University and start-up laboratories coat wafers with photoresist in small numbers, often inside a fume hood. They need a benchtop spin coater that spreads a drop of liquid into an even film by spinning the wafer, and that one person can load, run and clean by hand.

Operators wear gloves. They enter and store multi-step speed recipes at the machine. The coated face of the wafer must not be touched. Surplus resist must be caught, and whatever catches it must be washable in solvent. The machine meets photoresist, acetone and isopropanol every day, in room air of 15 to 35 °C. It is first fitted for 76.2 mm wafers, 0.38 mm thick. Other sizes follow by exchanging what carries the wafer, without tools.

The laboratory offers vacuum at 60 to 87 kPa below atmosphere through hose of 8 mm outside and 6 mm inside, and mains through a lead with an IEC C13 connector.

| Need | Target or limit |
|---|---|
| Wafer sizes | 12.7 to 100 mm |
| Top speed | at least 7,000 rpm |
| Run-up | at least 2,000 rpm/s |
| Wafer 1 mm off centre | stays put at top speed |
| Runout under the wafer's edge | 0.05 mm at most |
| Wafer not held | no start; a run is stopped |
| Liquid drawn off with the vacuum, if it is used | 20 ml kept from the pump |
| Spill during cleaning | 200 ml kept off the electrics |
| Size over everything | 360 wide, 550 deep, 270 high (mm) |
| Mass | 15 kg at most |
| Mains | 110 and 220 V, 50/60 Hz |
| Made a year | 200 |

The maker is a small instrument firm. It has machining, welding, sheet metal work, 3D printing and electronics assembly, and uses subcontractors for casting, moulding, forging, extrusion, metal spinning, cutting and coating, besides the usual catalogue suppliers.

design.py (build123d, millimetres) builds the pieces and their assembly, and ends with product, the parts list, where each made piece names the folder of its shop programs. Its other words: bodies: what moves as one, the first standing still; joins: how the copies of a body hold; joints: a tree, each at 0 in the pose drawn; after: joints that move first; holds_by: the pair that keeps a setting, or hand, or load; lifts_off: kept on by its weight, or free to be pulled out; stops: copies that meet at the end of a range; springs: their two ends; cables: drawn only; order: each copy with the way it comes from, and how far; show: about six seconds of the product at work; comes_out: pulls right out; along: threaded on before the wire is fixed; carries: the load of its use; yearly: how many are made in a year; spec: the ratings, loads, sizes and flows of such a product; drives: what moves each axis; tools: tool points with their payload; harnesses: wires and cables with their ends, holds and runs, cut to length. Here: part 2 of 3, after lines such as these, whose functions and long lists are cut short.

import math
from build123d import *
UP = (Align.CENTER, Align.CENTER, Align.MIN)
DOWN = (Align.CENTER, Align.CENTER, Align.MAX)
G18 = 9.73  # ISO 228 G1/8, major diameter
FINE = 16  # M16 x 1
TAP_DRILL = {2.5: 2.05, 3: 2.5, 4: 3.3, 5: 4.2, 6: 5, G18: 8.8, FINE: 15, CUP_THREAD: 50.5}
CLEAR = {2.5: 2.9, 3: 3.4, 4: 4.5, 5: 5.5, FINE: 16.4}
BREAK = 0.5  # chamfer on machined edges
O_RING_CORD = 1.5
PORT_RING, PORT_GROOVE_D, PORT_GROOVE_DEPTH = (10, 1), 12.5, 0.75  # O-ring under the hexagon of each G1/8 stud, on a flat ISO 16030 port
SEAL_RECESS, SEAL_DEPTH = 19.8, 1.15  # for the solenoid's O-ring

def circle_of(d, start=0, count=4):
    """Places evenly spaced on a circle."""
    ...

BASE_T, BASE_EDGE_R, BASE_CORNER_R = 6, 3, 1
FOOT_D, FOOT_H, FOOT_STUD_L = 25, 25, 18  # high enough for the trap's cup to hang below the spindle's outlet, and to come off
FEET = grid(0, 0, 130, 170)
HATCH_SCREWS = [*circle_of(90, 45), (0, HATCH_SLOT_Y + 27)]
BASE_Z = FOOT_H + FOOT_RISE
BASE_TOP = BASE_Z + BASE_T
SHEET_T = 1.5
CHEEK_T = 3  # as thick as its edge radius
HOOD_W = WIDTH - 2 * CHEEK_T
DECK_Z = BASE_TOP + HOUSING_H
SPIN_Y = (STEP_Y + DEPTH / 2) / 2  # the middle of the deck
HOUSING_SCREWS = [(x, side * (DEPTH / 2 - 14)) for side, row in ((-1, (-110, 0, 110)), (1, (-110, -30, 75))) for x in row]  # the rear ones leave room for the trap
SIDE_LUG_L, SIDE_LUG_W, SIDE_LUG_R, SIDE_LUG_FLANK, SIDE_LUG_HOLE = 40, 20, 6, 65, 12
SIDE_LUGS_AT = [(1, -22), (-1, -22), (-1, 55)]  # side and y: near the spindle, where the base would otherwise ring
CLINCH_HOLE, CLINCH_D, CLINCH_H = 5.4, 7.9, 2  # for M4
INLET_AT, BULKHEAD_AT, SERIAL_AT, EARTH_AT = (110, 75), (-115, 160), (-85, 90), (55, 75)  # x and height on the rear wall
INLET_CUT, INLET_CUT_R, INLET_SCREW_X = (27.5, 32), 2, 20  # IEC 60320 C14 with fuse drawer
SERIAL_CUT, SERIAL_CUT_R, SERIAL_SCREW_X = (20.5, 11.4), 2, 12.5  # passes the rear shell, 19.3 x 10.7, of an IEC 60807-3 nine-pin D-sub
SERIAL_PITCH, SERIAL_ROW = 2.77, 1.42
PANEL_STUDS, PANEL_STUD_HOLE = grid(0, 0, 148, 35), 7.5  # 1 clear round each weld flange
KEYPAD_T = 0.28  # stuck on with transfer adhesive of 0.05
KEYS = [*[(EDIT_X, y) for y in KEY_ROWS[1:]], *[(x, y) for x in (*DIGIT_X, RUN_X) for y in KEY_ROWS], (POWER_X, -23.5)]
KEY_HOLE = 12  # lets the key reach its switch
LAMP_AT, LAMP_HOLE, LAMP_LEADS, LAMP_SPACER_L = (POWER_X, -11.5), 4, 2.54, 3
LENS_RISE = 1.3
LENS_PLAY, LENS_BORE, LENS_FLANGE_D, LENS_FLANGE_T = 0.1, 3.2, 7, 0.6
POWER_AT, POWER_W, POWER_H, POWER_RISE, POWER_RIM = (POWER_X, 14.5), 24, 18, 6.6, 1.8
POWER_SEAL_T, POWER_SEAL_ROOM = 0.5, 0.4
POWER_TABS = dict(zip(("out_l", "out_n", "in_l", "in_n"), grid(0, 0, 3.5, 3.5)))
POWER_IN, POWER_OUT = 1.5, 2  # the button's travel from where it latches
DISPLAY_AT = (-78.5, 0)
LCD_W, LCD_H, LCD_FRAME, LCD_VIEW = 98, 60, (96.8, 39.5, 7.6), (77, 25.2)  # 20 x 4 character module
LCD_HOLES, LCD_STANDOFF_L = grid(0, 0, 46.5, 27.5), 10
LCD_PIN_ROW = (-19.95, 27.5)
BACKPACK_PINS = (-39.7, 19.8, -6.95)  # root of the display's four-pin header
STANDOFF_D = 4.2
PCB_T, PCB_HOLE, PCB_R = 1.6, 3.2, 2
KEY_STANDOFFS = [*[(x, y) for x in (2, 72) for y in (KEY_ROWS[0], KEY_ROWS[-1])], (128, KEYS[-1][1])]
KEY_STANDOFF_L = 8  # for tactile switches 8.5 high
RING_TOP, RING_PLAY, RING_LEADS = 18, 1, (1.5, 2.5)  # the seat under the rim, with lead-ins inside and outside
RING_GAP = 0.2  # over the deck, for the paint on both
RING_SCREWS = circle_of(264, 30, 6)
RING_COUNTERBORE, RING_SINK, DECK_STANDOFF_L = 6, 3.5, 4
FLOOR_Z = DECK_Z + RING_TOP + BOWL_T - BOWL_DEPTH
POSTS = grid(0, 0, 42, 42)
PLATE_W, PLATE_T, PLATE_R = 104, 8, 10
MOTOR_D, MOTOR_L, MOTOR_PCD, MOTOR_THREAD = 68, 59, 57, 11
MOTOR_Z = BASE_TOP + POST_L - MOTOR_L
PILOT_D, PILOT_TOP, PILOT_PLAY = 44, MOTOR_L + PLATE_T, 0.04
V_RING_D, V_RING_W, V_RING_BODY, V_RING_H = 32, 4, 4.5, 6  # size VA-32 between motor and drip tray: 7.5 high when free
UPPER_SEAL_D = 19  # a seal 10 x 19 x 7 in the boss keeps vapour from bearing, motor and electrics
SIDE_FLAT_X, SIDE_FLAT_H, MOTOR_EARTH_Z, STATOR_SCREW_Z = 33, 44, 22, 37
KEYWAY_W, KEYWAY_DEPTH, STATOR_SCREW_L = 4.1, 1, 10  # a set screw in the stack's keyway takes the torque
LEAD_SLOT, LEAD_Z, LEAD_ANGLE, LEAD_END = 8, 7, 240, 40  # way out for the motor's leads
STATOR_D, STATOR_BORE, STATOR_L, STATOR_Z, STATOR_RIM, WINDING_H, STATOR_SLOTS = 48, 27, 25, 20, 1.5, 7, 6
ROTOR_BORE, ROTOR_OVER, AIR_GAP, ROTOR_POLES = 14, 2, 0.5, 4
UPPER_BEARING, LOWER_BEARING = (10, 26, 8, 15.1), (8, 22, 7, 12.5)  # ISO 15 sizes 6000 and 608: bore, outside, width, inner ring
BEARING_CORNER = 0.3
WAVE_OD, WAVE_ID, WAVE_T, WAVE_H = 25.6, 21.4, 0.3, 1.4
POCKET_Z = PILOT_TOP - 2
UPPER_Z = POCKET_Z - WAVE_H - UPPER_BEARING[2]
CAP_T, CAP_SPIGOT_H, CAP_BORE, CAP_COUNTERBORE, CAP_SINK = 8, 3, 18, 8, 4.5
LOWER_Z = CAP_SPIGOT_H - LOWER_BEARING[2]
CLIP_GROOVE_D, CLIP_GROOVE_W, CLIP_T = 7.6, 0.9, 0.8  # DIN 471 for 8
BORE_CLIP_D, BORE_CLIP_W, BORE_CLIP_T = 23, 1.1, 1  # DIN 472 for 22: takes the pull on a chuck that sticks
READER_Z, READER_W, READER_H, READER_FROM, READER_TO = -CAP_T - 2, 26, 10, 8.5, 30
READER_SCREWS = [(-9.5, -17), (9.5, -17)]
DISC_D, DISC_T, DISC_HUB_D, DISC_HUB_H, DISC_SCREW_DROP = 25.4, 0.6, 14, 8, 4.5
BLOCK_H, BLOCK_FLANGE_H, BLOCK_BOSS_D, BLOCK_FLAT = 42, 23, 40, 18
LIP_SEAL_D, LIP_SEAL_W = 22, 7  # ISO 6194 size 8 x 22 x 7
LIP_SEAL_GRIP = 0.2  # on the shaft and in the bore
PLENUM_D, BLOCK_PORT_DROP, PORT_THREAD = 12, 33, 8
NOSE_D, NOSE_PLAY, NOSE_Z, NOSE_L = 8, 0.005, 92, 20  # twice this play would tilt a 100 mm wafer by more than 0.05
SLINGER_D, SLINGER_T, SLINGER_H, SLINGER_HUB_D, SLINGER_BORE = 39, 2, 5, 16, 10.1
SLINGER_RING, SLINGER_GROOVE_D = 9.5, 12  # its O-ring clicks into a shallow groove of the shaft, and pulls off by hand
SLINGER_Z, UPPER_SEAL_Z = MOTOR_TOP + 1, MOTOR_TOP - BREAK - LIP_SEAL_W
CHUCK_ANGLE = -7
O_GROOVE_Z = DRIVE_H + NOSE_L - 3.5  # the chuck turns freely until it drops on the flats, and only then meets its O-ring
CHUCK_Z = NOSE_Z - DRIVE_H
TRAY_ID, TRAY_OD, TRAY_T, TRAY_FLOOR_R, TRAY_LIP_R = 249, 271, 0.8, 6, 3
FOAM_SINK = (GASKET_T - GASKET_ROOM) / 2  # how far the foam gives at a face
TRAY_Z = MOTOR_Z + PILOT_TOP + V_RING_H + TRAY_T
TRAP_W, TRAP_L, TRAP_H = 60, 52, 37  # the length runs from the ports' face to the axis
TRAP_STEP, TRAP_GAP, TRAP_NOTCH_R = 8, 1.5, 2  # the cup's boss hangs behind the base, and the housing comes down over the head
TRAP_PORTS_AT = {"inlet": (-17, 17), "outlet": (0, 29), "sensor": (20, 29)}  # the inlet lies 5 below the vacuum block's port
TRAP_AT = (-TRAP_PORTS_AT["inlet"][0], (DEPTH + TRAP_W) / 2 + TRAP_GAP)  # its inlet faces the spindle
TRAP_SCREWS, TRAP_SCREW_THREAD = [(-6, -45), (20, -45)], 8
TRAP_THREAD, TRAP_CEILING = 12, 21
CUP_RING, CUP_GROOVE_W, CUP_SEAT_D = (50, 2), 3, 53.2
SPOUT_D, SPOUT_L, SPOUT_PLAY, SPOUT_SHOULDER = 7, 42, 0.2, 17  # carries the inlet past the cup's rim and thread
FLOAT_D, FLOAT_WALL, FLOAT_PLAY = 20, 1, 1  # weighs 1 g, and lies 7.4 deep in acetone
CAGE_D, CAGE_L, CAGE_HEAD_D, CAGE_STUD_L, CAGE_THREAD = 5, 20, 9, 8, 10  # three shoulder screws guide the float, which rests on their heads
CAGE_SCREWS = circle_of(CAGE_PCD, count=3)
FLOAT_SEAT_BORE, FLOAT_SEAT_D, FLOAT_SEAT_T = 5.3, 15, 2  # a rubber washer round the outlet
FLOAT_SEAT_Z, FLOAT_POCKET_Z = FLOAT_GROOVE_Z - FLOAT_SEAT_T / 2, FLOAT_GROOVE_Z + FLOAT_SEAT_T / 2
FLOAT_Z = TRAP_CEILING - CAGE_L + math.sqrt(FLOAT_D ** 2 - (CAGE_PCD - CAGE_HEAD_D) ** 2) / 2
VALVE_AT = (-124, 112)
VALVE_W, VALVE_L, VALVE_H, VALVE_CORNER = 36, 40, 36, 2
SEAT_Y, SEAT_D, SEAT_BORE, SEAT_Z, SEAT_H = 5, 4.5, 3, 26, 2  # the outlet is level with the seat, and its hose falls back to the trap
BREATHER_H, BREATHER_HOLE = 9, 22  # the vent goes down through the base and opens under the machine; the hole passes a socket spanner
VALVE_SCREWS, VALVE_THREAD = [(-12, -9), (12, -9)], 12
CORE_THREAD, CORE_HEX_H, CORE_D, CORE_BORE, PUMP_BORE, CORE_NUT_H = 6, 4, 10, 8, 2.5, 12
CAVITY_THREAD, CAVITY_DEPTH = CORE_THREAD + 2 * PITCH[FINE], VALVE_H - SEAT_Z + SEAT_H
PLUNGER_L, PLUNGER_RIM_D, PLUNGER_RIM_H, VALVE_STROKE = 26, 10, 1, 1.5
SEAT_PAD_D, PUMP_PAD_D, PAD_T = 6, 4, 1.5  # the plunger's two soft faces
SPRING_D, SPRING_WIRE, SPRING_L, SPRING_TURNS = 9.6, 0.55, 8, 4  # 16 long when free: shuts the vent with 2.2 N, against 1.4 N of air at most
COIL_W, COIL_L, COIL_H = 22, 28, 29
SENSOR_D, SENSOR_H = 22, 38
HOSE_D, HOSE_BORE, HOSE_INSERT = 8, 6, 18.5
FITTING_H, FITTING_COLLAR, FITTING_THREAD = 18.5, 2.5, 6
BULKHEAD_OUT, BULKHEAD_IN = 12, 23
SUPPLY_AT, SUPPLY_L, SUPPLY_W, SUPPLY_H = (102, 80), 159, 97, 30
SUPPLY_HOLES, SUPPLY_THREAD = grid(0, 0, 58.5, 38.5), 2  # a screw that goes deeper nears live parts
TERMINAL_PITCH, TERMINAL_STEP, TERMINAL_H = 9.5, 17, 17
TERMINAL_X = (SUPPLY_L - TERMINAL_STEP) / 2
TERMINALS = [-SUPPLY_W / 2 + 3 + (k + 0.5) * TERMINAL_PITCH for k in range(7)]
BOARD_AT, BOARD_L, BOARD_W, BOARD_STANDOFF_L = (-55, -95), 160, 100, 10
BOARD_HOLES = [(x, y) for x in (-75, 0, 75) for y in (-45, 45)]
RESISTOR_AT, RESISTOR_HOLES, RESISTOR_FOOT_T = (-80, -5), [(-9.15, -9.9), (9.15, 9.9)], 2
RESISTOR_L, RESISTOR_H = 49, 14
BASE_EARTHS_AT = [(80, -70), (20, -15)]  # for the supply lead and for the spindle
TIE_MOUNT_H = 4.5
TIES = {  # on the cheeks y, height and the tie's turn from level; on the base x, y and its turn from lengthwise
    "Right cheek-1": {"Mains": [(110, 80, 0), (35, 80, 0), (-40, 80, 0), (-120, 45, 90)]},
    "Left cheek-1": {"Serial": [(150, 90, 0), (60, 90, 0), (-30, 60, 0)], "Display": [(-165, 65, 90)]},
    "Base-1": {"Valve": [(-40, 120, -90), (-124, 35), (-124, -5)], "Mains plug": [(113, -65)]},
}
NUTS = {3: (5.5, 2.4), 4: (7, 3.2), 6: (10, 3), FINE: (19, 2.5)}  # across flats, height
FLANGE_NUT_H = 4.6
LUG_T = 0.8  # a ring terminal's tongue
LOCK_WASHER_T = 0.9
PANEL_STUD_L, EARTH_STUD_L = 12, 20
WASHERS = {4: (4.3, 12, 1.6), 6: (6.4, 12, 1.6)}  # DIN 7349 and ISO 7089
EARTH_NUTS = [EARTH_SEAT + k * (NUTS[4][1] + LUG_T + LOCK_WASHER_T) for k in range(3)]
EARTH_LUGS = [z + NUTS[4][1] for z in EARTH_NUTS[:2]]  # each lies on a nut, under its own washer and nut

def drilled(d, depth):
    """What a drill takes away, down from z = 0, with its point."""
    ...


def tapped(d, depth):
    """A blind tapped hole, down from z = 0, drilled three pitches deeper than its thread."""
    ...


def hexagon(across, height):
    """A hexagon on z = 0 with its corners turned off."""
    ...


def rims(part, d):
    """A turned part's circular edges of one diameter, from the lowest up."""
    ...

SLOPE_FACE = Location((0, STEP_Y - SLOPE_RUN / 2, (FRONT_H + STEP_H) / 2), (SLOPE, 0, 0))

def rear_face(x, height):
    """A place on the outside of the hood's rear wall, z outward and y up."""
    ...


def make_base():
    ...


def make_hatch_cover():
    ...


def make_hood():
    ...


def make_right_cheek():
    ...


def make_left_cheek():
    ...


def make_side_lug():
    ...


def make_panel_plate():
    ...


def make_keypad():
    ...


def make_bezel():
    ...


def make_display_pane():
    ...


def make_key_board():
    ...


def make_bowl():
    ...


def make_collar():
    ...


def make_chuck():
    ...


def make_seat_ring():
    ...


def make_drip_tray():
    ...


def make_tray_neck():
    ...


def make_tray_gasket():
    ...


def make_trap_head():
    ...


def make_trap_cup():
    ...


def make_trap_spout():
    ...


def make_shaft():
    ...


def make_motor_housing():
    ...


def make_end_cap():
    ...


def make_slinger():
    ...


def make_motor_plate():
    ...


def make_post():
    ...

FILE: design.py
def make_valve_block():
    port, fixing = tapped(G18, PORT_THREAD), tapped(4, VALVE_THREAD)
    passages = [(place, drilled(d, depth)) for place, d, depth in VALVE_PASSAGES.values()]
    with BuildPart() as block:
        Box(VALVE_W, VALVE_L, VALVE_H, align=UP)
        chamfer(block.edges().filter_by(Axis.Z), VALVE_CORNER)
        with Locations(SOLENOID_PORT):  # valve chamber, tapped M16 x 1 for the solenoid
            CounterBoreHole(TAP_DRILL[FINE] / 2, FINE / 2, CAVITY_THREAD, CAVITY_DEPTH)
            Hole(SEAL_RECESS / 2, SEAL_DEPTH)
        with Locations((0, SEAT_Y, SEAT_Z)):
            Cylinder(SEAT_D / 2, SEAT_H, align=DOWN)
        with Locations(VALVE_OUTLET, VALVE_VENT):  # ISO 228 G1/8
            add(port, mode=Mode.SUBTRACT)
        for place, passage in passages:
            with Locations(place):
                add(passage, mode=Mode.SUBTRACT)
        with Locations(*[Location((x, y, 0), (180, 0, 0)) for x, y in VALVE_SCREWS]):
            add(fixing, mode=Mode.SUBTRACT)
    return block.part


# Standard parts


def screw(d, length, head, drive):
    """A screw from its head's half section; drive: the hexagon socket's width and depth."""
    with BuildPart() as part:
        with BuildSketch(Plane.XZ):
            Polygon((0, -length), (0.38 * d, -length), (d / 2, 0.12 * d - length), *head, (0, head[-1][1]), align=None)
        revolve(axis=Axis.Z)
        with BuildSketch(Plane.XY.offset(head[-1][1])):
            RegularPolygon(drive[0] / 2, 6, major_radius=False)
        extrude(amount=-drive[1], mode=Mode.SUBTRACT)
    return part.part


def make_cap_screw(d, length):
    head, key = {2.5: (4.5, 2), 3: (5.5, 2.5), 4: (7, 3)}[d]  # ISO 4762
    return screw(d, length, [(d / 2, 0), (head / 2, 0), (head / 2, 0.9 * d), (0.45 * head, d)], (key, 0.55 * d))


def make_countersunk_screw():
    return screw(3, 10, [(1.5, -1.86), (3.36, 0)], (2, 1.3))  # ISO 10642 M3 x 10


def make_set_screw(d, length):
    return screw(d, length, [(d / 2, 0)], (d / 2, 0.4 * d))  # ISO 4026


def make_shoulder_screw():
    shoulder, head = CAGE_D / 2, CAGE_HEAD_D / 2
    neck = [(2, -2), (1.5, -2), (1.5, 0)]
    return screw(4, CAGE_STUD_L, [*neck, (shoulder, 0), (shoulder, CAGE_L), (head, CAGE_L), (head, CAGE_L + 3.6), (head - 0.4, CAGE_L + 4)], (2.5, 2))


def make_button_screw(d, length):
    key = {3: 2, 4: 2.5, 5: 3}[d]  # ISO 7380
    with BuildPart() as part:
        with BuildSketch(Plane.XZ):
            with BuildLine():
                shank = Polyline((0.39 * d, 0.55 * d), (0, 0.55 * d), (0, -length), (0.38 * d, -length), (d / 2, 0.12 * d - length), (d / 2, 0), (0.95 * d, 0), (0.95 * d, 0.08 * d))
                RadiusArc(shank @ 1, shank @ 0, -d)
            make_face()
        revolve(axis=Axis.Z)
        with BuildSketch(Plane.XY.offset(0.55 * d)):
            RegularPolygon(key / 2, 6, major_radius=False)
        extrude(amount=-0.33 * d, mode=Mode.SUBTRACT)
    return part.part


def make_nut(d):
    blank = hexagon(*NUTS[d])
    with BuildPart() as nut:
        add(blank)
        Hole(d / 2)
    return nut.part


def make_nylon_nut():
    blank = hexagon(*NUTS[3])
    with BuildPart() as nut:  # ISO 10511 M3
        add(blank)
        Cylinder(2.6, 4, align=UP)
        chamfer(nut.edges().group_by(Axis.Z)[-1], 0.4)
        Hole(3 / 2)
    return nut.part


def make_flange_nut():
    blank = hexagon(NUTS[4][0], FLANGE_NUT_H)
    with BuildPart() as nut:  # its teeth bite through the paint and earth the plate
        add(blank)
        Cylinder(5, 0.8, align=UP)
        with Locations((0, 0, 0.8)):
            Cone(5, 3.5, 0.66, align=UP)
        Hole(4 / 2)
    return nut.part


def make_sleeve(bore, outside, length):
    with BuildPart() as sleeve:
        Cylinder(outside / 2, length, align=UP)
        Hole(bore / 2)
    return sleeve.part


def make_lock_washer():
    with BuildPart() as washer:  # DIN 127 B for M4, pressed flat
        Cylinder(7.6 / 2, LOCK_WASHER_T, align=UP)
        Hole(4.1 / 2)
        Box(4, 0.4, LOCK_WASHER_T, align=(Align.MIN, Align.CENTER, Align.MIN), mode=Mode.SUBTRACT)
    return washer.part


def make_clinch_nut():
    with BuildPart() as nut:
        Cylinder(CLINCH_D / 2, CLINCH_H, align=UP)
        Cylinder(CLINCH_HOLE / 2, 0.9, align=DOWN)
        Hole(4 / 2)
    return nut.part


def make_weld_stud(length):
    with BuildPart() as stud:  # ISO 13918 PT M4
        with BuildSketch(Plane.XZ):
            Polygon((0, 0), (2.75, 0), (2.75, 0.75), (2.5, 1), (1.75, 1), (1.75, 2), (2, 2), (2, length - 0.4), (1.6, length), (0, length), align=None)
        revolve(axis=Axis.Z)
    return stud.part


def make_hexagon_standoff(length, thread, stud):
    blank = hexagon(5.5, length)
    with BuildPart() as standoff:
        add(blank, rotation=(0, 0, 30))
        Cylinder(1.2, 0.75, align=DOWN)  # undercut
        with Locations((0, 0, -0.75)):
            Cylinder(3 / 2, stud - 0.75, align=DOWN)
        chamfer(standoff.edges().group_by(Axis.Z)[0], 0.3)
        with Locations((0, 0, length)):
            Hole(3 / 2, thread)
    return standoff.part


def make_foot():
    with BuildPart() as foot:
        Cone(FOOT_D / 2 - 2, FOOT_D / 2, FOOT_H, align=DOWN)
        fillet(foot.edges().group_by(Axis.Z)[0], 1.5)
        Cylinder(FOOT_D / 2 - 1, 2, align=DOWN, mode=Mode.SUBTRACT)
    return foot.part


def make_foot_stud():
    with BuildPart() as stud:
        Cylinder(6 / 2, FOOT_STUD_L, align=UP)
        chamfer(stud.edges().group_by(Axis.Z)[-1], 0.6)
        Cylinder(FOOT_D / 2 - 1, 2, align=DOWN)
    return stud.part


def make_inner_ring(bore, outside, width, ring):
    with BuildPart() as inner:
        Cylinder(ring / 2, width, align=UP)
        Hole(bore / 2)
        chamfer(rims(inner, bore), BEARING_CORNER)
        with Locations((0, 0, width / 2)):
            Torus((bore + outside) / 4, 0.27 * width, mode=Mode.SUBTRACT)  # raceway
    return inner.part


def make_outer_ring(bore, outside, width, ring):
    with BuildPart() as outer:
        Cylinder(outside / 2, width, align=UP)
        chamfer(rims(outer, outside), BEARING_CORNER)
        Hole(ring / 2 + 0.05)
        with Locations((0, 0, 0), (0, 0, width)):
            Cylinder((outside - ring + bore) / 2, 0.6, mode=Mode.SUBTRACT)  # the shields lie below the rings' faces
        with Locations((0, 0, width / 2)):
            Torus((bore + outside) / 4, 0.27 * width - 0.03)  # the row of balls
    return outer.part


def make_wave_washer():
    wave = (WAVE_H - WAVE_T) / 2
    turns = [math.radians(10 * k) for k in range(36)]
    edges = [Edge.make_spline([(d / 2 * math.cos(a), d / 2 * math.sin(a), wave + wave * math.cos(3 * a)) for a in turns], periodic=True) for d in (WAVE_ID, WAVE_OD)]
    with BuildPart() as washer:
        extrude(Face.make_surface_from_curves(*edges), amount=WAVE_T, dir=(0, 0, 1))
    return washer.part


def make_circlip():
    inner = CLIP_GROOVE_D / 2
    with BuildPart() as ring:
        with BuildSketch():
            with Locations((0, 0.3)):
                Circle(inner + 1.2)
            with Locations((-2.1, -2.3), (2.1, -2.3)):
                Rectangle(2.4, 7, align=(Align.CENTER, Align.MAX))
            Circle(inner + 3.2, mode=Mode.INTERSECT)
            Circle(inner, mode=Mode.SUBTRACT)
            Rectangle(1.8, 10, align=(Align.CENTER, Align.MAX), mode=Mode.SUBTRACT)
            with Locations((-2.1, -5.4), (2.1, -5.4)):
                Circle(0.6, mode=Mode.SUBTRACT)  # for the pliers
        extrude(amount=CLIP_T)
    return ring.part


def make_bore_circlip():
    outer = BORE_CLIP_D / 2
    with BuildPart() as ring:
        with BuildSketch():
            Circle(outer + 1)
            with Locations((0, -0.5)):
                Circle(outer - 2, mode=Mode.SUBTRACT)
            with Locations(Rot(0, 0, -22), Rot(0, 0, 22)), Locations((0, -outer)):
                Rectangle(6.5, 8.4)
            Circle(outer, mode=Mode.INTERSECT)
            Rectangle(5.1, BORE_CLIP_D, align=(Align.CENTER, Align.MAX), mode=Mode.SUBTRACT)
            with Locations((-4.5, -8.1), (4.5, -8.1)):
                Circle(1, mode=Mode.SUBTRACT)  # for the pliers
        extrude(amount=BORE_CLIP_T)
    return ring.part


def make_o_ring(bore, cord=O_RING_CORD):
    with BuildPart() as ring:
        Torus((bore + cord) / 2, cord / 2)
    return ring.part


def make_lip_seal(shaft, bore):
    lip, case = (shaft - LIP_SEAL_GRIP) / 2, (bore + LIP_SEAL_GRIP) / 2
    with BuildPart() as seal:  # the open side faces what is kept out
        with BuildSketch(Plane.XZ):
            Polygon((lip + 1.5, 0), (case - 0.5, 0), (case, 0.7), (case, LIP_SEAL_W), (case - 2, LIP_SEAL_W), (case - 2, 2), (lip + 2.5, 2), (lip + 1, 6), (lip, 6), (lip, 4.5), (lip + 1.5, 1.5), align=None)
        revolve(axis=Axis.Z)
    return seal.part


def make_v_ring():
    bore, outside, lip = V_RING_D / 2, V_RING_D / 2 + V_RING_W, V_RING_H + LIP_SEAL_GRIP
    with BuildPart() as ring:  # the soft lip keeps vapour out of the housing, and the motor's hum off the tray
        with BuildSketch(Plane.XZ):
            Polygon((bore, 0), (outside, 0), (outside, 3), (bore + 1, 3.5), (outside + 0.4, lip - 0.7), (outside, lip), (bore, V_RING_BODY), align=None)
        revolve(axis=Axis.Z)
    return ring.part


# Bought units


def make_stator():
    with BuildPart() as stack:
        Cylinder(STATOR_D / 2, STATOR_L, align=UP)
        Hole(STATOR_BORE / 2)
        with PolarLocations(STATOR_BORE / 2, STATOR_SLOTS):
            Box(2.4, 2, STATOR_L, align=UP, mode=Mode.SUBTRACT)  # slot mouths
        with Locations((STATOR_D / 2, 0)):
            Box(2 * KEYWAY_DEPTH, KEYWAY_W, STATOR_L, align=UP, mode=Mode.SUBTRACT)
    return stack.part


def make_windings():
    outer, inner = STATOR_D / 2 - STATOR_RIM - 1, STATOR_BORE / 2 + 1.5
    with BuildPart() as windings:
        with BuildSketch(Plane.XZ):
            with Locations(*[((outer + inner) / 2, z) for z in (-WINDING_H / 2, STATOR_L + WINDING_H / 2)]):
                RectangleRounded(outer - inner, WINDING_H, 1.5)
        revolve(axis=Axis.Z)
        with Locations((0, 0, -WINDING_H), (0, 0, STATOR_L + WINDING_H)), PolarLocations((outer + inner) / 2, STATOR_SLOTS):
            Box(outer - inner + 2, 1, 1.4 * WINDING_H, mode=Mode.SUBTRACT)  # between the coils
    return windings.part


def make_rotor():
    outer, length = STATOR_BORE / 2 - AIR_GAP, STATOR_L + 2 * ROTOR_OVER
    with BuildPart() as rotor:
        Cylinder(outer, length, align=UP)
        Hole(ROTOR_BORE / 2)
        with PolarLocations(outer, ROTOR_POLES):
            Box(5, 0.5, length, align=UP, mode=Mode.SUBTRACT)  # between the magnets
    return rotor.part


def make_motor_leads():
    top = STATOR_Z - WINDING_H
    with BuildPart() as leads:
        with BuildSketch(Plane.XY.offset(top)):  # board of the Hall sensors
            Circle(21)
            Circle(15, mode=Mode.SUBTRACT)
        extrude(amount=-PCB_T)
        with Locations((17.5, 0, top)):
            Box(5, 8, top - LEAD_Z + 3.2, align=DOWN)
        with BuildSketch(Plane.YZ.offset(LEAD_END)):  # sleeve round the eight leads
            with Locations((0, LEAD_Z)):
                Circle(3)
        extrude(amount=17.5 - LEAD_END)
    return leads.part


def make_encoder_disc():
    with BuildPart() as disc:
        Cylinder(DISC_D / 2, DISC_T)
        Cylinder(DISC_HUB_D / 2, DISC_HUB_H, align=DOWN)
        Hole(LOWER_BEARING[0] / 2)
        with Locations(Location((0, 0, -DISC_SCREW_DROP), (0, 90, 0))):
            Cylinder(3 / 2, DISC_HUB_D, align=UP, mode=Mode.SUBTRACT)
    return disc.part


def make_encoder_reader():
    with BuildPart() as reader:
        with Locations((0, -(READER_FROM + READER_TO) / 2)):
            Box(READER_W, READER_TO - READER_FROM, READER_H, align=DOWN)
        fillet(reader.edges().filter_by(Axis.Z), 1.5)
        with Locations((0, 0, -READER_H / 2)):
            Box(READER_W, DISC_D + 2, DISC_T + 1.2, mode=Mode.SUBTRACT)  # the light crosses this gap
        with Locations(*READER_SCREWS):
            Hole(CLEAR[2.5] / 2)
    return reader.part


def make_solenoid_core():
    pole, top = SEAT_Z - VALVE_H + PLUNGER_L + VALVE_STROKE, CORE_HEX_H + COIL_H
    flange, nut = hexagon(22, CORE_HEX_H), hexagon(17, CORE_NUT_H)
    with BuildPart() as core:
        add(flange)
        Cylinder(FINE / 2, CORE_THREAD, align=DOWN)
        Cylinder(CORE_D / 2, top, align=UP)
        with Locations((0, 0, top)):
            add(nut)  # holds the coil, and is the pump's port
        with Locations(PUMP_PORT):
            Hole(G18 / 2, PORT_THREAD)
        Hole(CORE_BORE / 2, pole)
        Hole(PUMP_BORE / 2)
        with Locations((0, 0, SEAT_Z - VALVE_H + PLUNGER_RIM_H)):
            Cylinder(PLUNGER_RIM_D / 2, SPRING_L, align=UP, mode=Mode.SUBTRACT)  # the spring's pocket
    return core.part


def make_solenoid_plunger():
    with BuildPart() as plunger:
        Cylinder(CORE_BORE / 2 - 0.05, PLUNGER_L, align=UP)
        Cylinder(PLUNGER_RIM_D / 2, PLUNGER_RIM_H, align=UP)
        Hole(SEAT_PAD_D / 2, PAD_T)
        with Locations((0, 0, PLUNGER_L)):
            Hole(PUMP_PAD_D / 2, PAD_T)
            with PolarLocations(CORE_BORE / 2, 2):
                Box(3.4, 2.5, PLUNGER_L - PAD_T - BREAK, align=DOWN, mode=Mode.SUBTRACT)  # air passes here to the pump
    return plunger.part


def make_pad(d):
    with BuildPart() as pad:
        Cylinder(d / 2, PAD_T, align=UP)
    return pad.part


def make_solenoid_spring():
    with BuildPart() as spring:
        with BuildLine():
            coil = Helix(SPRING_L / SPRING_TURNS, SPRING_L, (SPRING_D - SPRING_WIRE) / 2)
        with BuildSketch(Plane(coil @ 0, z_dir=coil % 0)):
            Circle(SPRING_WIRE / 2)
        sweep(path=coil, is_frenet=True)
        Cylinder(SPRING_D, SPRING_L, align=UP, mode=Mode.INTERSECT)  # ground ends
    return spring.part


def make_solenoid_coil():
    with BuildPart() as coil:
        with BuildSketch():
            RectangleRounded(COIL_L, COIL_W, 3)
            Circle(CORE_D / 2 + 0.05, mode=Mode.SUBTRACT)
        extrude(amount=COIL_H)
        with Locations(Location((-COIL_L / 2, 0, COIL_H / 2), (0, -90, 0))):
            Cylinder(3.5, 3, align=UP)  # grommet of the two leads
    return coil.part


def make_vacuum_sensor():
    flange, groove = hexagon(19, 8), make_sleeve(G18, PORT_GROOVE_D, PORT_GROOVE_DEPTH)
    with BuildPart() as sensor:
        add(flange)
        Cylinder(G18 / 2, FITTING_THREAD, align=DOWN)
        add(groove, mode=Mode.SUBTRACT)
        with Locations((0, 0, 8)):
            Cylinder(SENSOR_D / 2, SENSOR_H - 8, align=UP)
        chamfer(sensor.edges().group_by(Axis.Z)[-1], 1.5)
        Hole(SEAT_BORE / 2, FITTING_THREAD)
        with Locations((0, 0, SENSOR_H)):
            Cylinder(3.5, 3, align=UP)  # grommet of its two leads
    return sensor.part


def make_float_ball():
    with BuildPart() as ball:
        Sphere(FLOAT_D / 2)
        Sphere(FLOAT_D / 2 - FLOAT_WALL, mode=Mode.SUBTRACT)
    return ball.part


def make_vent_breather():
    flange, groove = hexagon(14, BREATHER_H), make_sleeve(G18, PORT_GROOVE_D, PORT_GROOVE_DEPTH)
    with BuildPart() as breather:
        add(flange)
        Cylinder(G18 / 2, FITTING_THREAD, align=DOWN)
        chamfer(breather.edges().group_by(Axis.Z)[0], 0.6)
        add(groove, mode=Mode.SUBTRACT)
        with Locations((0, 0, BREATHER_H)):
            CounterBoreHole(HOSE_BORE / 2, 5.5, 4)
        with BuildSketch(Plane.XY.offset(BREATHER_H - 1)):  # wire gauze
            Circle(5.5)
            with GridLocations(2, 2, 4, 4):
                Rectangle(1.4, 1.4, mode=Mode.SUBTRACT)
        extrude(amount=-0.5)
    return breather.part


def make_fitting():
    flange, groove = hexagon(14, 5), make_sleeve(G18, PORT_GROOVE_D, PORT_GROOVE_DEPTH)
    with BuildPart() as body:
        add(flange)
        Cylinder(13.8 / 2, FITTING_H, align=UP)
        Cylinder(G18 / 2, FITTING_THREAD, align=DOWN)
        ends = body.edges().group_by(Axis.Z)
        chamfer(ends[0] + ends[-1], 0.6)
        add(groove, mode=Mode.SUBTRACT)
        with Locations((0, 0, FITTING_H)):
            Hole(HOSE_BORE / 2)
            CounterBoreHole(HOSE_D / 2 + 0.1, HOSE_D / 2 + 1, 6, HOSE_INSERT - FITTING_COLLAR)
    return body.part


def make_release_ring():
    with BuildPart() as collar:
        with Locations((0, 0, FITTING_H + FITTING_COLLAR)):
            Cylinder(HOSE_D / 2 + 0.95, 7, align=DOWN)
            Cylinder(HOSE_D / 2 + 2, 1.4, align=DOWN)
            chamfer(collar.edges().group_by(Axis.Z)[-1], 0.3)
            Hole(HOSE_D / 2 + 0.1)
    return collar.part


def make_bulkhead():
    flange = hexagon(19, 5)
    with BuildPart() as body:  # push-in at both ends, for ISO 14743 hose of 8
        add(flange)
        Cylinder(13.8 / 2, BULKHEAD_OUT, align=UP)
        Cylinder(FINE / 2, BULKHEAD_IN, align=DOWN)
        ends = body.edges().group_by(Axis.Z)
        chamfer(ends[0] + ends[-1], 0.6)
        with Locations(*BULKHEAD_ENDS):  # release rings
            Cylinder(HOSE_D / 2 + 1, FITTING_COLLAR, align=DOWN)
            Cylinder(HOSE_D / 2 + 2, 1.4, align=DOWN)
            Hole(HOSE_D / 2 + 0.1, HOSE_INSERT)
        Hole(HOSE_BORE / 2)
    return body.part


def make_power_switch():
    with BuildPart() as switch:
        with BuildSketch():
            RectangleRounded(POWER_W, POWER_H, 0.5)
        extrude(amount=POWER_RISE)
        Cylinder(FINE / 2, 12, align=DOWN)
        Cylinder(7.4, 26, align=DOWN)
        with Locations((0, 0, 1.5)):
            Box(POWER_W - 2 * POWER_RIM, POWER_H - 2 * POWER_RIM, POWER_RISE, align=UP, mode=Mode.SUBTRACT)
        Hole(4.05, 12)
        with Locations((0, 0, POWER_OUT - 6)):
            Cylinder(5.1, POWER_OUT + POWER_IN + 2.5, align=DOWN, mode=Mode.SUBTRACT)
        with Locations(*[(x, y, -26) for x, y in POWER_TABS.values()]):
            Box(2.8, 0.5, 7, align=DOWN)
    return switch.part


def make_power_seal():
    with BuildPart() as seal:
        with BuildSketch():
            RectangleRounded(POWER_W, POWER_H, 0.5)
            Circle(FINE / 2, mode=Mode.SUBTRACT)
        extrude(amount=POWER_SEAL_T)
    return seal.part


def make_power_button():
    with BuildPart() as button:
        with Locations((0, 0, 1.5 + POWER_IN)):
            Box(POWER_W - 2 * POWER_RIM - 0.4, POWER_H - 2 * POWER_RIM - 0.4, 3, align=UP)
            chamfer(button.edges().group_by(Axis.Z)[-1], 0.4)
            Cylinder(4, 11, align=DOWN)
        with Locations((0, 0, -6)):
            Cylinder(5, 2, align=DOWN)
    return button.part


def make_lamp():
    with BuildPart() as lamp:
        Cylinder(1.5, 5.3, align=UP)
        fillet(lamp.edges().group_by(Axis.Z)[-1], 1.4)
        Cylinder(1.9, 1, align=UP)
        with GridLocations(LAMP_LEADS, 0, 2, 1):
            Box(0.5, 0.5, LAMP_SPACER_L + PCB_T + 1, align=DOWN)
    return lamp.part


def make_lamp_lens():
    outer, inner = (LAMP_HOLE - LENS_PLAY) / 2, LENS_BORE / 2
    shoulder = SHEET_T + LENS_RISE - outer
    with BuildPart() as lens:
        Cylinder(LENS_FLANGE_D / 2, LENS_FLANGE_T, align=DOWN)
        for radius, mode in ((outer, Mode.ADD), (inner, Mode.SUBTRACT)):
            with BuildSketch(Plane.XZ):
                with BuildLine():
                    side = Polyline((0, shoulder + radius), (0, -LENS_FLANGE_T), (radius, -LENS_FLANGE_T), (radius, shoulder))
                    RadiusArc(side @ 1, side @ 0, -radius)
                make_face()
            revolve(axis=Axis.Z, mode=mode)
    return lens.part

def make_lamp_spacer():
    with BuildPart() as spacer:
        Cylinder(2.4, LAMP_SPACER_L, align=DOWN)
        with GridLocations(LAMP_LEADS, 0, 2, 1):
            Hole(0.4)
    return spacer.part


def make_display_board():
    with BuildPart() as board:
        Box(LCD_W, LCD_H, PCB_T, align=DOWN)
        with Locations(*LCD_HOLES):
            Hole(1.5)
        with Locations(LCD_PIN_ROW), GridLocations(2.54, 0, 16, 1):
            Hole(0.5)
    return board.part


def make_display_frame():
    width, height, rise = LCD_FRAME
    with BuildPart() as frame:
        Box(width, height, rise, align=UP)
        Box(width - 1, height - 1, rise - 0.5, align=UP, mode=Mode.SUBTRACT)
        Box(*LCD_VIEW, rise, align=UP, mode=Mode.SUBTRACT)
    return frame.part


def make_display_screen():
    width, height, rise = LCD_FRAME
    with BuildPart() as screen:
        Box(width - 1, height - 1, rise - 0.5, align=UP)
        with Locations((0, 0, rise - 0.5)), GridLocations(3.55, 5.35, 20, 4):
            Box(2.95, 4.75, 0.2)  # character fields
    return screen.part


def make_display_backpack():
    (x, pin_row), y, back = LCD_PIN_ROW, BACKPACK_PINS[1], -2 * PCB_T - 2.5
    parts = [
        ((x, pin_row, -PCB_T), (40.6, 2.5, 2.5)),  # pin strip
        ((x, y, back + PCB_T), (41.5, 19, PCB_T)),  # board
        ((x + 7, y - 1, back), (6.5, 6.5, 4.8)),  # contrast trimmer
        ((x - 6, y - 1, back), (7.5, 10.3, 2.4)),  # port expander
        ((x + 19, y - 3, back), (2.5, 10.16, 2.5)),  # backlight jumper
        ((x - 18.5, y, back), (2.5, 10.16, 2.5)),  # header for ground, supply, data and clock
    ]
    with BuildPart() as backpack:
        for at, size in parts:
            with Locations(at):
                Box(*size, align=DOWN)
        with Locations((x, pin_row, -3.4)), GridLocations(2.54, 0, 16, 1):
            Box(0.6, 0.6, 8.2)
        with Locations((x - 24, y, back - 1.25)), GridLocations(0, 2.54, 1, 4):
            Box(9, 0.6, 0.6)
    return backpack.part


def make_power_supply():
    with BuildPart() as supply:
        with Locations((-TERMINAL_STEP / 2, 0)):
            Box(SUPPLY_L - TERMINAL_STEP, SUPPLY_W, SUPPLY_H, align=UP)
        Box(SUPPLY_L, SUPPLY_W, 1.5, align=UP)
        with Locations((TERMINAL_X - 1, TERMINALS[3])):
            Box(TERMINAL_STEP - 2, len(TERMINALS) * TERMINAL_PITCH, TERMINAL_H, align=UP)
            with GridLocations(0, TERMINAL_PITCH, 1, len(TERMINALS) + 1):
                Box(TERMINAL_STEP - 2, 1.5, SUPPLY_H - 5, align=UP)  # barriers
        with Locations(*[(TERMINAL_X, y, TERMINAL_H) for y in TERMINALS]):
            Cylinder(3.3, 2.5, align=UP)  # terminal screws
            with Locations((0, 0, 2.5)):
                Box(5.7, 1, 1.6, mode=Mode.SUBTRACT)
        with Locations((-TERMINAL_STEP / 2, 0, SUPPLY_H)), GridLocations(8, 8, 16, 10):
            Cylinder(2.5, 2, mode=Mode.SUBTRACT)  # vents
        with Locations(*SUPPLY_HOLES):
            Hole(3 / 2, SUPPLY_THREAD + 1)
    return supply.part


def make_terminal_cover():
    width = len(TERMINALS) * TERMINAL_PITCH + 1.5
    with BuildPart() as cover:
        with Locations((SUPPLY_L / 2, TERMINALS[3], SUPPLY_H - 0.5)):
            Box(TERMINAL_STEP - 0.3, width, 1.2, align=(Align.MAX, Align.CENTER, Align.MAX))
            Box(1.2, width, 7, align=(Align.MAX, Align.CENTER, Align.MAX))
    return cover.part


def make_tie_mount():
    with BuildPart() as mount:
        Box(19, 19, 1.5, align=UP)
        Box(8, 6, TIE_MOUNT_H, align=UP)
        with Locations((0, 0, 1.5)):
            Box(4.5, 6, 1.8, align=UP, mode=Mode.SUBTRACT)  # the tie passes under this bridge
    return mount.part


def make_brake_resistor():
    with BuildPart() as resistor:
        Box(27, 14, RESISTOR_H, align=UP)
        with Locations((0, 0, RESISTOR_H)), GridLocations(0, 3, 1, 4):
            Box(27, 1.4, 4, mode=Mode.SUBTRACT)  # fins
        with Locations(*RESISTOR_HOLES):
            Box(8.7, 7.6, RESISTOR_FOOT_T, align=UP)
            Hole(PCB_HOLE / 2)
        with Locations((0, 0, RESISTOR_H / 2)):
            Cylinder(1, RESISTOR_L, rotation=(0, 90, 0))  # solder tags
    return resistor.part


def make_mains_inlet():
    with BuildPart() as inlet:
        with BuildSketch() as flange:
            Polygon((15, -18), (INLET_SCREW_X + 6, 0), (15, 18), (-15, 18), (-INLET_SCREW_X - 6, 0), (-15, -18), align=None)
            fillet(flange.vertices(), 5)
        extrude(amount=3)
        with BuildSketch():
            RectangleRounded(INLET_CUT[0] - 0.4, INLET_CUT[1] - 0.4, INLET_CUT_R + 0.3)
        extrude(amount=-24)
        with BuildSketch(Plane.XY.offset(3)):
            Polygon((-12.3, -3.3), (12.3, -3.3), (12.3, 8.3), (7.3, 13.3), (-7.3, 13.3), (-12.3, 8.3), align=None)
        extrude(amount=-16.5, mode=Mode.SUBTRACT)
        with Locations(*[(x, y, -14) for x, y in INLET_PINS.values()]):
            Box(2, 4, 15.5, align=UP)
            Box(0.8, 4.8, 18, align=DOWN)
        with Locations((0, 0, 3)), GridLocations(2 * INLET_SCREW_X, 0, 2, 1):
            CounterSinkHole(CLEAR[3] / 2, 3.36, counter_sink_angle=90)
        with BuildSketch(Plane.XY.offset(3)):  # fuse drawer
            with Locations((0, -10.2)):
                Rectangle(24, 8)
                Rectangle(23, 7, mode=Mode.SUBTRACT)
        extrude(amount=-1.5, mode=Mode.SUBTRACT)
    return inlet.part


def make_serial_socket():
    with BuildPart() as socket:
        with BuildSketch():
            RectangleRounded(30.8, 12.5, 1)
            with GridLocations(2 * SERIAL_SCREW_X, 0, 2, 1):
                Circle(1.6, mode=Mode.SUBTRACT)
        extrude(amount=1)
        with BuildSketch() as shell:
            Trapezoid(17, 8, 80, rotation=180)
            fillet(shell.vertices(), 2)
        extrude(amount=7, both=True)
        with BuildSketch() as rear_shell:
            Trapezoid(20.3, 10.7, 80, rotation=180)  # 19.3 over its rounded corners
            fillet(rear_shell.vertices(), 2.5)
        extrude(amount=-4)
        for y, count in ((SERIAL_ROW, 5), (-SERIAL_ROW, 4)):
            with Locations((0, y, 7)), GridLocations(SERIAL_PITCH, 0, count, 1):
                Hole(0.55, 5)
    return socket.part


# Where the modules stand

FLIP = Rot(180, 0, 0)
HOUSING = Pos(0, 0, BASE_TOP)
SIDE_LUGS = [HOUSING * Location((side * HOOD_W / 2, y), side * 90) for side, y in SIDE_LUGS_AT]
PANEL = HOUSING * SLOPE_FACE * Pos(0, 0, -SHEET_T)
DISPLAY = PANEL * Pos(*DISPLAY_AT, -LCD_STANDOFF_L)
POWER = PANEL * Pos(*POWER_AT, KEYPAD_T + POWER_SEAL_ROOM)
LAMP = PANEL * Pos(*LAMP_AT, LAMP_SPACER_L - KEY_STANDOFF_L)
INLET, BULKHEAD, SERIAL = (HOUSING * rear_face(*at) for at in (INLET_AT, BULKHEAD_AT, SERIAL_AT))
INSIDE = Pos(0, 0, -SHEET_T) * FLIP  # from a sheet's face to its back
EARTH = HOUSING * rear_face(*EARTH_AT) * INSIDE
BULKHEAD_ENDS = [Pos(0, 0, BULKHEAD_OUT + FITTING_COLLAR), Pos(0, 0, -BULKHEAD_IN - FITTING_COLLAR) * FLIP]
INLET_PINS = {"L": (7, 3), "N": (-7, 3), "PE": (0, 7)}
BOWL = Pos(0, SPIN_Y, FLOOR_Z)
DECK = Pos(0, SPIN_Y, DECK_Z)
TRAY = Pos(0, SPIN_Y, TRAY_Z)
TRAP = Pos(*TRAP_AT, BASE_TOP - TRAP_STEP)
TRAP_PORTS = {name: Location((x, -TRAP_L, z), (90, 0, 0)) for name, (x, z) in TRAP_PORTS_AT.items()}
SENSOR = TRAP * TRAP_PORTS["sensor"]
HATCH = Pos(0, SPIN_Y, BASE_Z - SHEET_T)
MOTOR = Pos(0, SPIN_Y, MOTOR_Z)
SPINDLE = MOTOR * Rot(0, 0, CHUCK_ANGLE)
SIDE_HOLES = [Location((SIDE_FLAT_X, 0, z), (0, 90, 0)) for z in (MOTOR_EARTH_Z, STATOR_SCREW_Z)]
MOTOR_EARTH, STATOR_SCREW = (MOTOR * place for place in SIDE_HOLES)
BLOCK = MOTOR * Pos(0, 0, -CAP_T)
BLOCK_PORT = Location((0, BLOCK_FLAT, -BLOCK_PORT_DROP), (-90, 0, 0))
VALVE = Location((*VALVE_AT, BASE_TOP), (0, 0, 90))
VALVE_VENT = Pos(0, SEAT_Y) * FLIP
VALVE_OUTLET = Location((0, -VALVE_L / 2, SEAT_Z), (90, 0, 0))
BREATHER = VALVE * VALVE_VENT
SOLENOID_PORT = Location((0, SEAT_Y, VALVE_H))
PUMP_PORT = Pos(0, 0, CORE_HEX_H + COIL_H + CORE_NUT_H)
VALVE_PASSAGES = {  # mouth, drill, depth
    "vent": (SOLENOID_PORT, SEAT_BORE, VALVE_H - PORT_THREAD),
    "outlet": (VALVE_OUTLET, SEAT_BORE, VALVE_L / 2 + SEAT_Y - TAP_DRILL[FINE] / 2 + 1),
}
SOLENOID, PLUNGER = VALVE * SOLENOID_PORT, VALVE * Pos(0, SEAT_Y, SEAT_Z)
FITTINGS = [SOLENOID * PUMP_PORT, VALVE * VALVE_OUTLET, BLOCK * BLOCK_PORT, TRAP * TRAP_PORTS["inlet"], TRAP * TRAP_PORTS["outlet"]]
SUPPLY = Location((*SUPPLY_AT, BASE_TOP), (0, 0, -90))
BOARD = Pos(*BOARD_AT, BASE_TOP + BOARD_STANDOFF_L)
RESISTOR = Pos(*RESISTOR_AT, BASE_TOP)
BASE_EARTHS = [Pos(x, y, BASE_TOP) for x, y in BASE_EARTHS_AT]
EARTH_POINTS = [*[EARTH * Pos(0, 0, z) for z in EARTH_LUGS], *BASE_EARTHS, MOTOR_EARTH]


def tie_place(wall, u, v, turn=0):
    """Where a tie mount sticks, with x along its wires."""
    if wall == "Base-1":
        return Location((u, v, BASE_TOP), (0, 0, turn - 90))
    side = 1 if wall == "Right cheek-1" else -1
    return HOUSING * Plane((side * HOOD_W / 2, u, v), x_dir=(0, -1, 0), z_dir=(-side, 0, 0)).location * Rot(0, 0, -side * turn)


TIE_MOUNTS = [(wall, harness, tie_place(wall, *at)) for wall, harnesses in TIES.items() for harness, places in harnesses.items() for at in places]


def point(place, x=0, y=0, z=0):
    """A point of a module, in the machine's frame."""
    return [round(v, 3) for v in (place * Pos(x, y, z)).position]


def way(place, x=0, y=0, z=0):
    """A direction of a module, in the machine's frame."""
    return [round(v, 6) for v in (place * Pos(x, y, z)).position - place.position]


def on_base(place, holes):
    return [tuple(point(place, x, y)[:2]) for x, y in holes]


SIDE_SCREWS = [at for place in SIDE_LUGS for at in on_base(place, [(0, SIDE_LUG_HOLE)])]
BASE_TAPPED = {3: on_base(BOARD, BOARD_HOLES) + on_base(RESISTOR, RESISTOR_HOLES), 4: BASE_EARTHS_AT + on_base(HATCH, HATCH_SCREWS), 6: FEET}
BASE_CLEAR = {3: on_base(SUPPLY, SUPPLY_HOLES), 4: HOUSING_SCREWS + SIDE_SCREWS + on_base(VALVE, VALVE_SCREWS) + on_base(TRAP, TRAP_SCREWS), 5: on_base(MOTOR, POSTS)}
BREATHER_AT = tuple(point(BREATHER)[:2])
LCD_STANDOFFS = [(DISPLAY_AT[0] + x, DISPLAY_AT[1] + y) for x, y in LCD_HOLES]
PANEL_HOLES = {KEY_HOLE: KEYS, STANDOFF_D: LCD_STANDOFFS + KEY_STANDOFFS, PANEL_STUD_HOLE: PANEL_STUDS, LAMP_HOLE: [LAMP_AT], CLEAR[FINE]: [POWER_AT]}

if __name__ == "__main__":
    foot, foot_stud, post, weld_stud, lock_washer = make_foot(), make_foot_stud(), make_post(), make_weld_stud(PANEL_STUD_L), make_lock_washer()
    clinch_nut, deck_standoff, socket_nut = make_clinch_nut(), make_sleeve(3, STANDOFF_D, DECK_STANDOFF_L), make_nylon_nut()
    side_lug, fitting, release_ring, tie_mount = make_side_lug(), make_fitting(), make_release_ring(), make_tie_mount()
    nut_4, nut_6, panel_nut = (make_nut(d) for d in (4, 6, FINE))
    flange_nut, port_seal = make_flange_nut(), make_o_ring(*PORT_RING)
    key_standoff, display_standoff = make_sleeve(3, STANDOFF_D, KEY_STANDOFF_L), make_sleeve(2.5, STANDOFF_D, LCD_STANDOFF_L)
    board_standoff, jack_post = make_hexagon_standoff(BOARD_STANDOFF_L, 6, 6), make_hexagon_standoff(5, 3, 8)
    post_screw, mount_screw, housing_screw, board_screw, supply_screw = (make_button_screw(*size) for size in ((5, 16), (4, 16), (4, 12), (3, 6), (3, 8)))
    cap_screw, block_screw, ring_screw, reader_screw, display_screw = (make_cap_screw(*size) for size in ((4, 12), (4, 30), (3, 16), (2.5, 16), (2.5, 6)))
    inlet_screw, short_screw, cage_screw = make_countersunk_screw(), make_button_screw(4, 8), make_shoulder_screw()
    assembly = Compound(children=[
        Pos(0, 0, BASE_Z) * make_base(),  # Base-1
        HATCH * make_hatch_cover(),  # Hatch cover-1
        *[HATCH * Pos(x, y) * FLIP * short_screw for x, y in HATCH_SCREWS],  # Hatch screw
        *[Pos(x, y, FOOT_H) * foot for x, y in FEET],  # Foot
        *[Pos(x, y, FOOT_H) * foot_stud for x, y in FEET],  # Foot stud
        *[Pos(x, y, BASE_Z) * FLIP * nut_6 for x, y in FEET],  # Foot nut
        HOUSING * make_hood(),  # Hood-1
        HOUSING * Plane.YZ.offset(HOOD_W / 2).location * make_right_cheek(),  # Right cheek-1
        HOUSING * Rot(0, 0, 180) * Plane.YZ.offset(HOOD_W / 2).location * make_left_cheek(),  # Left cheek-1
        *[place * side_lug for place in SIDE_LUGS],  # Side lug
        *[HOUSING * Pos(x, y, SHEET_T) * clinch_nut for x, y in HOUSING_SCREWS],  # Clinch nut
        *[HOUSING * Pos(x, y, CHEEK_T) * clinch_nut for x, y in SIDE_SCREWS],  # Clinch nut
        *[Pos(x, y, BASE_Z) * FLIP * housing_screw for x, y in HOUSING_SCREWS + SIDE_SCREWS],  # Housing screw
        *[PANEL * Pos(x, y) * FLIP * weld_stud for x, y in PANEL_STUDS],  # Panel stud
        *[PANEL * Pos(x, y) * INSIDE * flange_nut for x, y in PANEL_STUDS],  # Panel nut
        EARTH * make_weld_stud(EARTH_STUD_L),  # Earth stud-1
        EARTH * make_sleeve(*WASHERS[6]),  # Flange washer-1
        EARTH * Pos(0, 0, WASHERS[6][2]) * make_sleeve(*WASHERS[4]),  # Plain washer-1
        *[place * Pos(0, 0, LUG_T) * lock_washer for place in EARTH_POINTS],  # Earth washer
        *[EARTH * Pos(0, 0, z) * nut_4 for z in EARTH_NUTS],  # Earth nut
        *[place * Pos(0, 0, LUG_T + LOCK_WASHER_T) * short_screw for place in EARTH_POINTS[2:]],  # Earth screw
        INLET * make_mains_inlet(),  # Mains inlet-1
        *[INLET * Pos(x, 0, 3) * inlet_screw for x in (-INLET_SCREW_X, INLET_SCREW_X)],  # Inlet screw
        *[INLET * Pos(x, 0) * INSIDE * socket_nut for x in (-INLET_SCREW_X, INLET_SCREW_X)],  # Socket nut
        SERIAL * make_serial_socket(),  # Serial socket-1
        *[SERIAL * Pos(x, 0, 1) * jack_post for x in (-SERIAL_SCREW_X, SERIAL_SCREW_X)],  # Jack post
        *[SERIAL * Pos(x, 0) * INSIDE * socket_nut for x in (-SERIAL_SCREW_X, SERIAL_SCREW_X)],  # Socket nut
        BULKHEAD * make_bulkhead(),  # Vacuum inlet-1
        BULKHEAD * INSIDE * panel_nut,  # Lock nut-1
        *[place * tie_mount for _, _, place in TIE_MOUNTS],  # Tie mount
        PANEL * make_panel_plate(),  # Panel plate-1
        PANEL * make_keypad(),  # Keypad-1
        PANEL * Pos(*DISPLAY_AT) * make_bezel(),  # Bezel-1
        PANEL * Pos(*DISPLAY_AT, -SHEET_T) * make_display_pane(),  # Display pane-1
        *[PANEL * Pos(x, y) * FLIP * display_standoff for x, y in LCD_STANDOFFS],  # Display standoff
        DISPLAY * make_display_board(),  # Display board-1
        DISPLAY * make_display_frame(),  # Display frame-1
        DISPLAY * make_display_screen(),  # Display screen-1
        DISPLAY * make_display_backpack(),  # Display backpack-1
        *[DISPLAY * Pos(x, y, -PCB_T) * FLIP * display_screw for x, y in LCD_HOLES],  # Display screw
        *[PANEL * Pos(x, y) * FLIP * key_standoff for x, y in KEY_STANDOFFS],  # Key standoff
        PANEL * Pos(0, 0, -KEY_STANDOFF_L - PCB_T) * make_key_board(),  # Key board-1
        *[PANEL * Pos(x, y, -KEY_STANDOFF_L - PCB_T) * FLIP * board_screw for x, y in KEY_STANDOFFS],  # Key board screw
        LAMP * make_lamp(),  # Vacuum lamp-1
        LAMP * make_lamp_spacer(),  # Lamp spacer-1
        PANEL * Pos(*LAMP_AT, -SHEET_T) * make_lamp_lens(),  # Lamp lens-1
        POWER * make_power_switch(),  # Power switch-1
        POWER * make_power_button(),  # Power button-1
        POWER * Pos(0, 0, -POWER_SEAL_ROOM) * make_power_seal(),  # Power switch seal-1
        PANEL * Pos(*POWER_AT) * INSIDE * panel_nut,  # Lock nut-2
        *[DECK * Pos(x, y, -SHEET_T) * deck_standoff for x, y in RING_SCREWS],  # Deck standoff
        DECK * Pos(0, 0, -FOAM_SINK) * make_tray_gasket(),  # Tray gasket-1
        TRAY * make_drip_tray(),  # Drip tray-1
        TRAY * Pos(0, 0, -TRAY_T) * make_tray_neck(),  # Tray neck-1
        DECK * Pos(0, 0, RING_GAP) * make_seat_ring(),  # Seat ring-1
        *[DECK * Pos(x, y, RING_TOP - RING_SINK) * ring_screw for x, y in RING_SCREWS],  # Ring screw
        TRAP * make_trap_head(),  # Trap head-1
        TRAP * make_trap_cup(),  # Trap cup-1
        TRAP * Pos(0, 0, CUP_GROOVE_W / 2) * make_o_ring(*CUP_RING),  # Cup O ring-1
        TRAP * TRAP_PORTS["inlet"] * Pos(0, 0, -SPOUT_SHOULDER) * make_trap_spout(),  # Trap spout-1
        TRAP * Pos(0, 0, FLOAT_SEAT_Z) * make_sleeve(FLOAT_SEAT_BORE, FLOAT_SEAT_D, FLOAT_SEAT_T),  # Float seat-1
        TRAP * Pos(0, 0, FLOAT_Z) * make_float_ball(),  # Float ball-1
        *[TRAP * Pos(x, y, TRAP_CEILING) * FLIP * cage_screw for x, y in CAGE_SCREWS],  # Cage screw
        SENSOR * make_vacuum_sensor(),  # Vacuum sensor-1
        *[TRAP * Pos(x, y, TRAP_STEP - BASE_T) * FLIP * housing_screw for x, y in TRAP_SCREWS],  # Trap screw
        MOTOR * Pos(0, 0, PILOT_TOP) * make_v_ring(),  # V ring-1
        BOWL * make_bowl(),  # Bowl-1
        BOWL * make_collar(),  # Collar-1
        SPINDLE * Pos(0, 0, CHUCK_Z) * make_chuck(),  # Chuck-1
        SPINDLE * Pos(0, 0, CHUCK_Z + O_GROOVE_Z) * make_o_ring(NOSE_D),  # Chuck O ring-1
        *[Pos(x, SPIN_Y + y, BASE_TOP) * post for x, y in POSTS],  # Post
        *[Pos(x, SPIN_Y + y, BASE_Z) * FLIP * post_screw for x, y in POSTS],  # Post screw
        *[MOTOR * Pos(x, y, MOTOR_L + PLATE_T) * post_screw for x, y in POSTS],  # Post screw
        MOTOR * Pos(0, 0, MOTOR_L) * make_motor_plate(),  # Motor plate-1
        *[MOTOR * Pos(x, y, MOTOR_L + PLATE_T) * mount_screw for x, y in circle_of(MOTOR_PCD)],  # Mounting screw
        MOTOR * make_motor_housing(),  # Motor housing-1
        MOTOR * Pos(0, 0, UPPER_SEAL_Z) * make_lip_seal(UPPER_BEARING[0], UPPER_SEAL_D),  # Upper seal-1
        STATOR_SCREW * make_set_screw(4, STATOR_SCREW_L),  # Stator screw-1
        MOTOR * Pos(0, 0, STATOR_Z) * make_stator(),  # Stator-1
        MOTOR * Pos(0, 0, STATOR_Z) * make_windings(),  # Windings-1
        MOTOR * Rot(0, 0, LEAD_ANGLE) * make_motor_leads(),  # Motor leads-1
        SPINDLE * Pos(0, 0, STATOR_Z - ROTOR_OVER) * make_rotor(),  # Rotor-1
        SPINDLE * make_shaft(),  # Shaft-1
        SPINDLE * Pos(0, 0, SLINGER_Z) * make_slinger(),  # Slinger-1
        SPINDLE * Pos(0, 0, SLINGER_Z + SLINGER_H / 2) * make_o_ring(SLINGER_RING),  # Slinger O ring-1
        MOTOR * Pos(0, 0, POCKET_Z - WAVE_H) * make_wave_washer(),  # Wave washer-1
        MOTOR * Pos(0, 0, UPPER_Z) * make_inner_ring(*UPPER_BEARING),  # Upper bearing inner ring-1
        MOTOR * Pos(0, 0, UPPER_Z) * make_outer_ring(*UPPER_BEARING),  # Upper bearing outer ring-1
        MOTOR * Pos(0, 0, LOWER_Z) * make_inner_ring(*LOWER_BEARING),  # Lower bearing inner ring-1
        MOTOR * Pos(0, 0, LOWER_Z) * make_outer_ring(*LOWER_BEARING),  # Lower bearing outer ring-1
        SPINDLE * Pos(0, 0, LOWER_Z - CLIP_T) * make_circlip(),  # Circlip-1
        MOTOR * make_end_cap(),  # End cap-1
        MOTOR * Pos(0, 0, CAP_SPIGOT_H) * make_bore_circlip(),  # Bore circlip-1
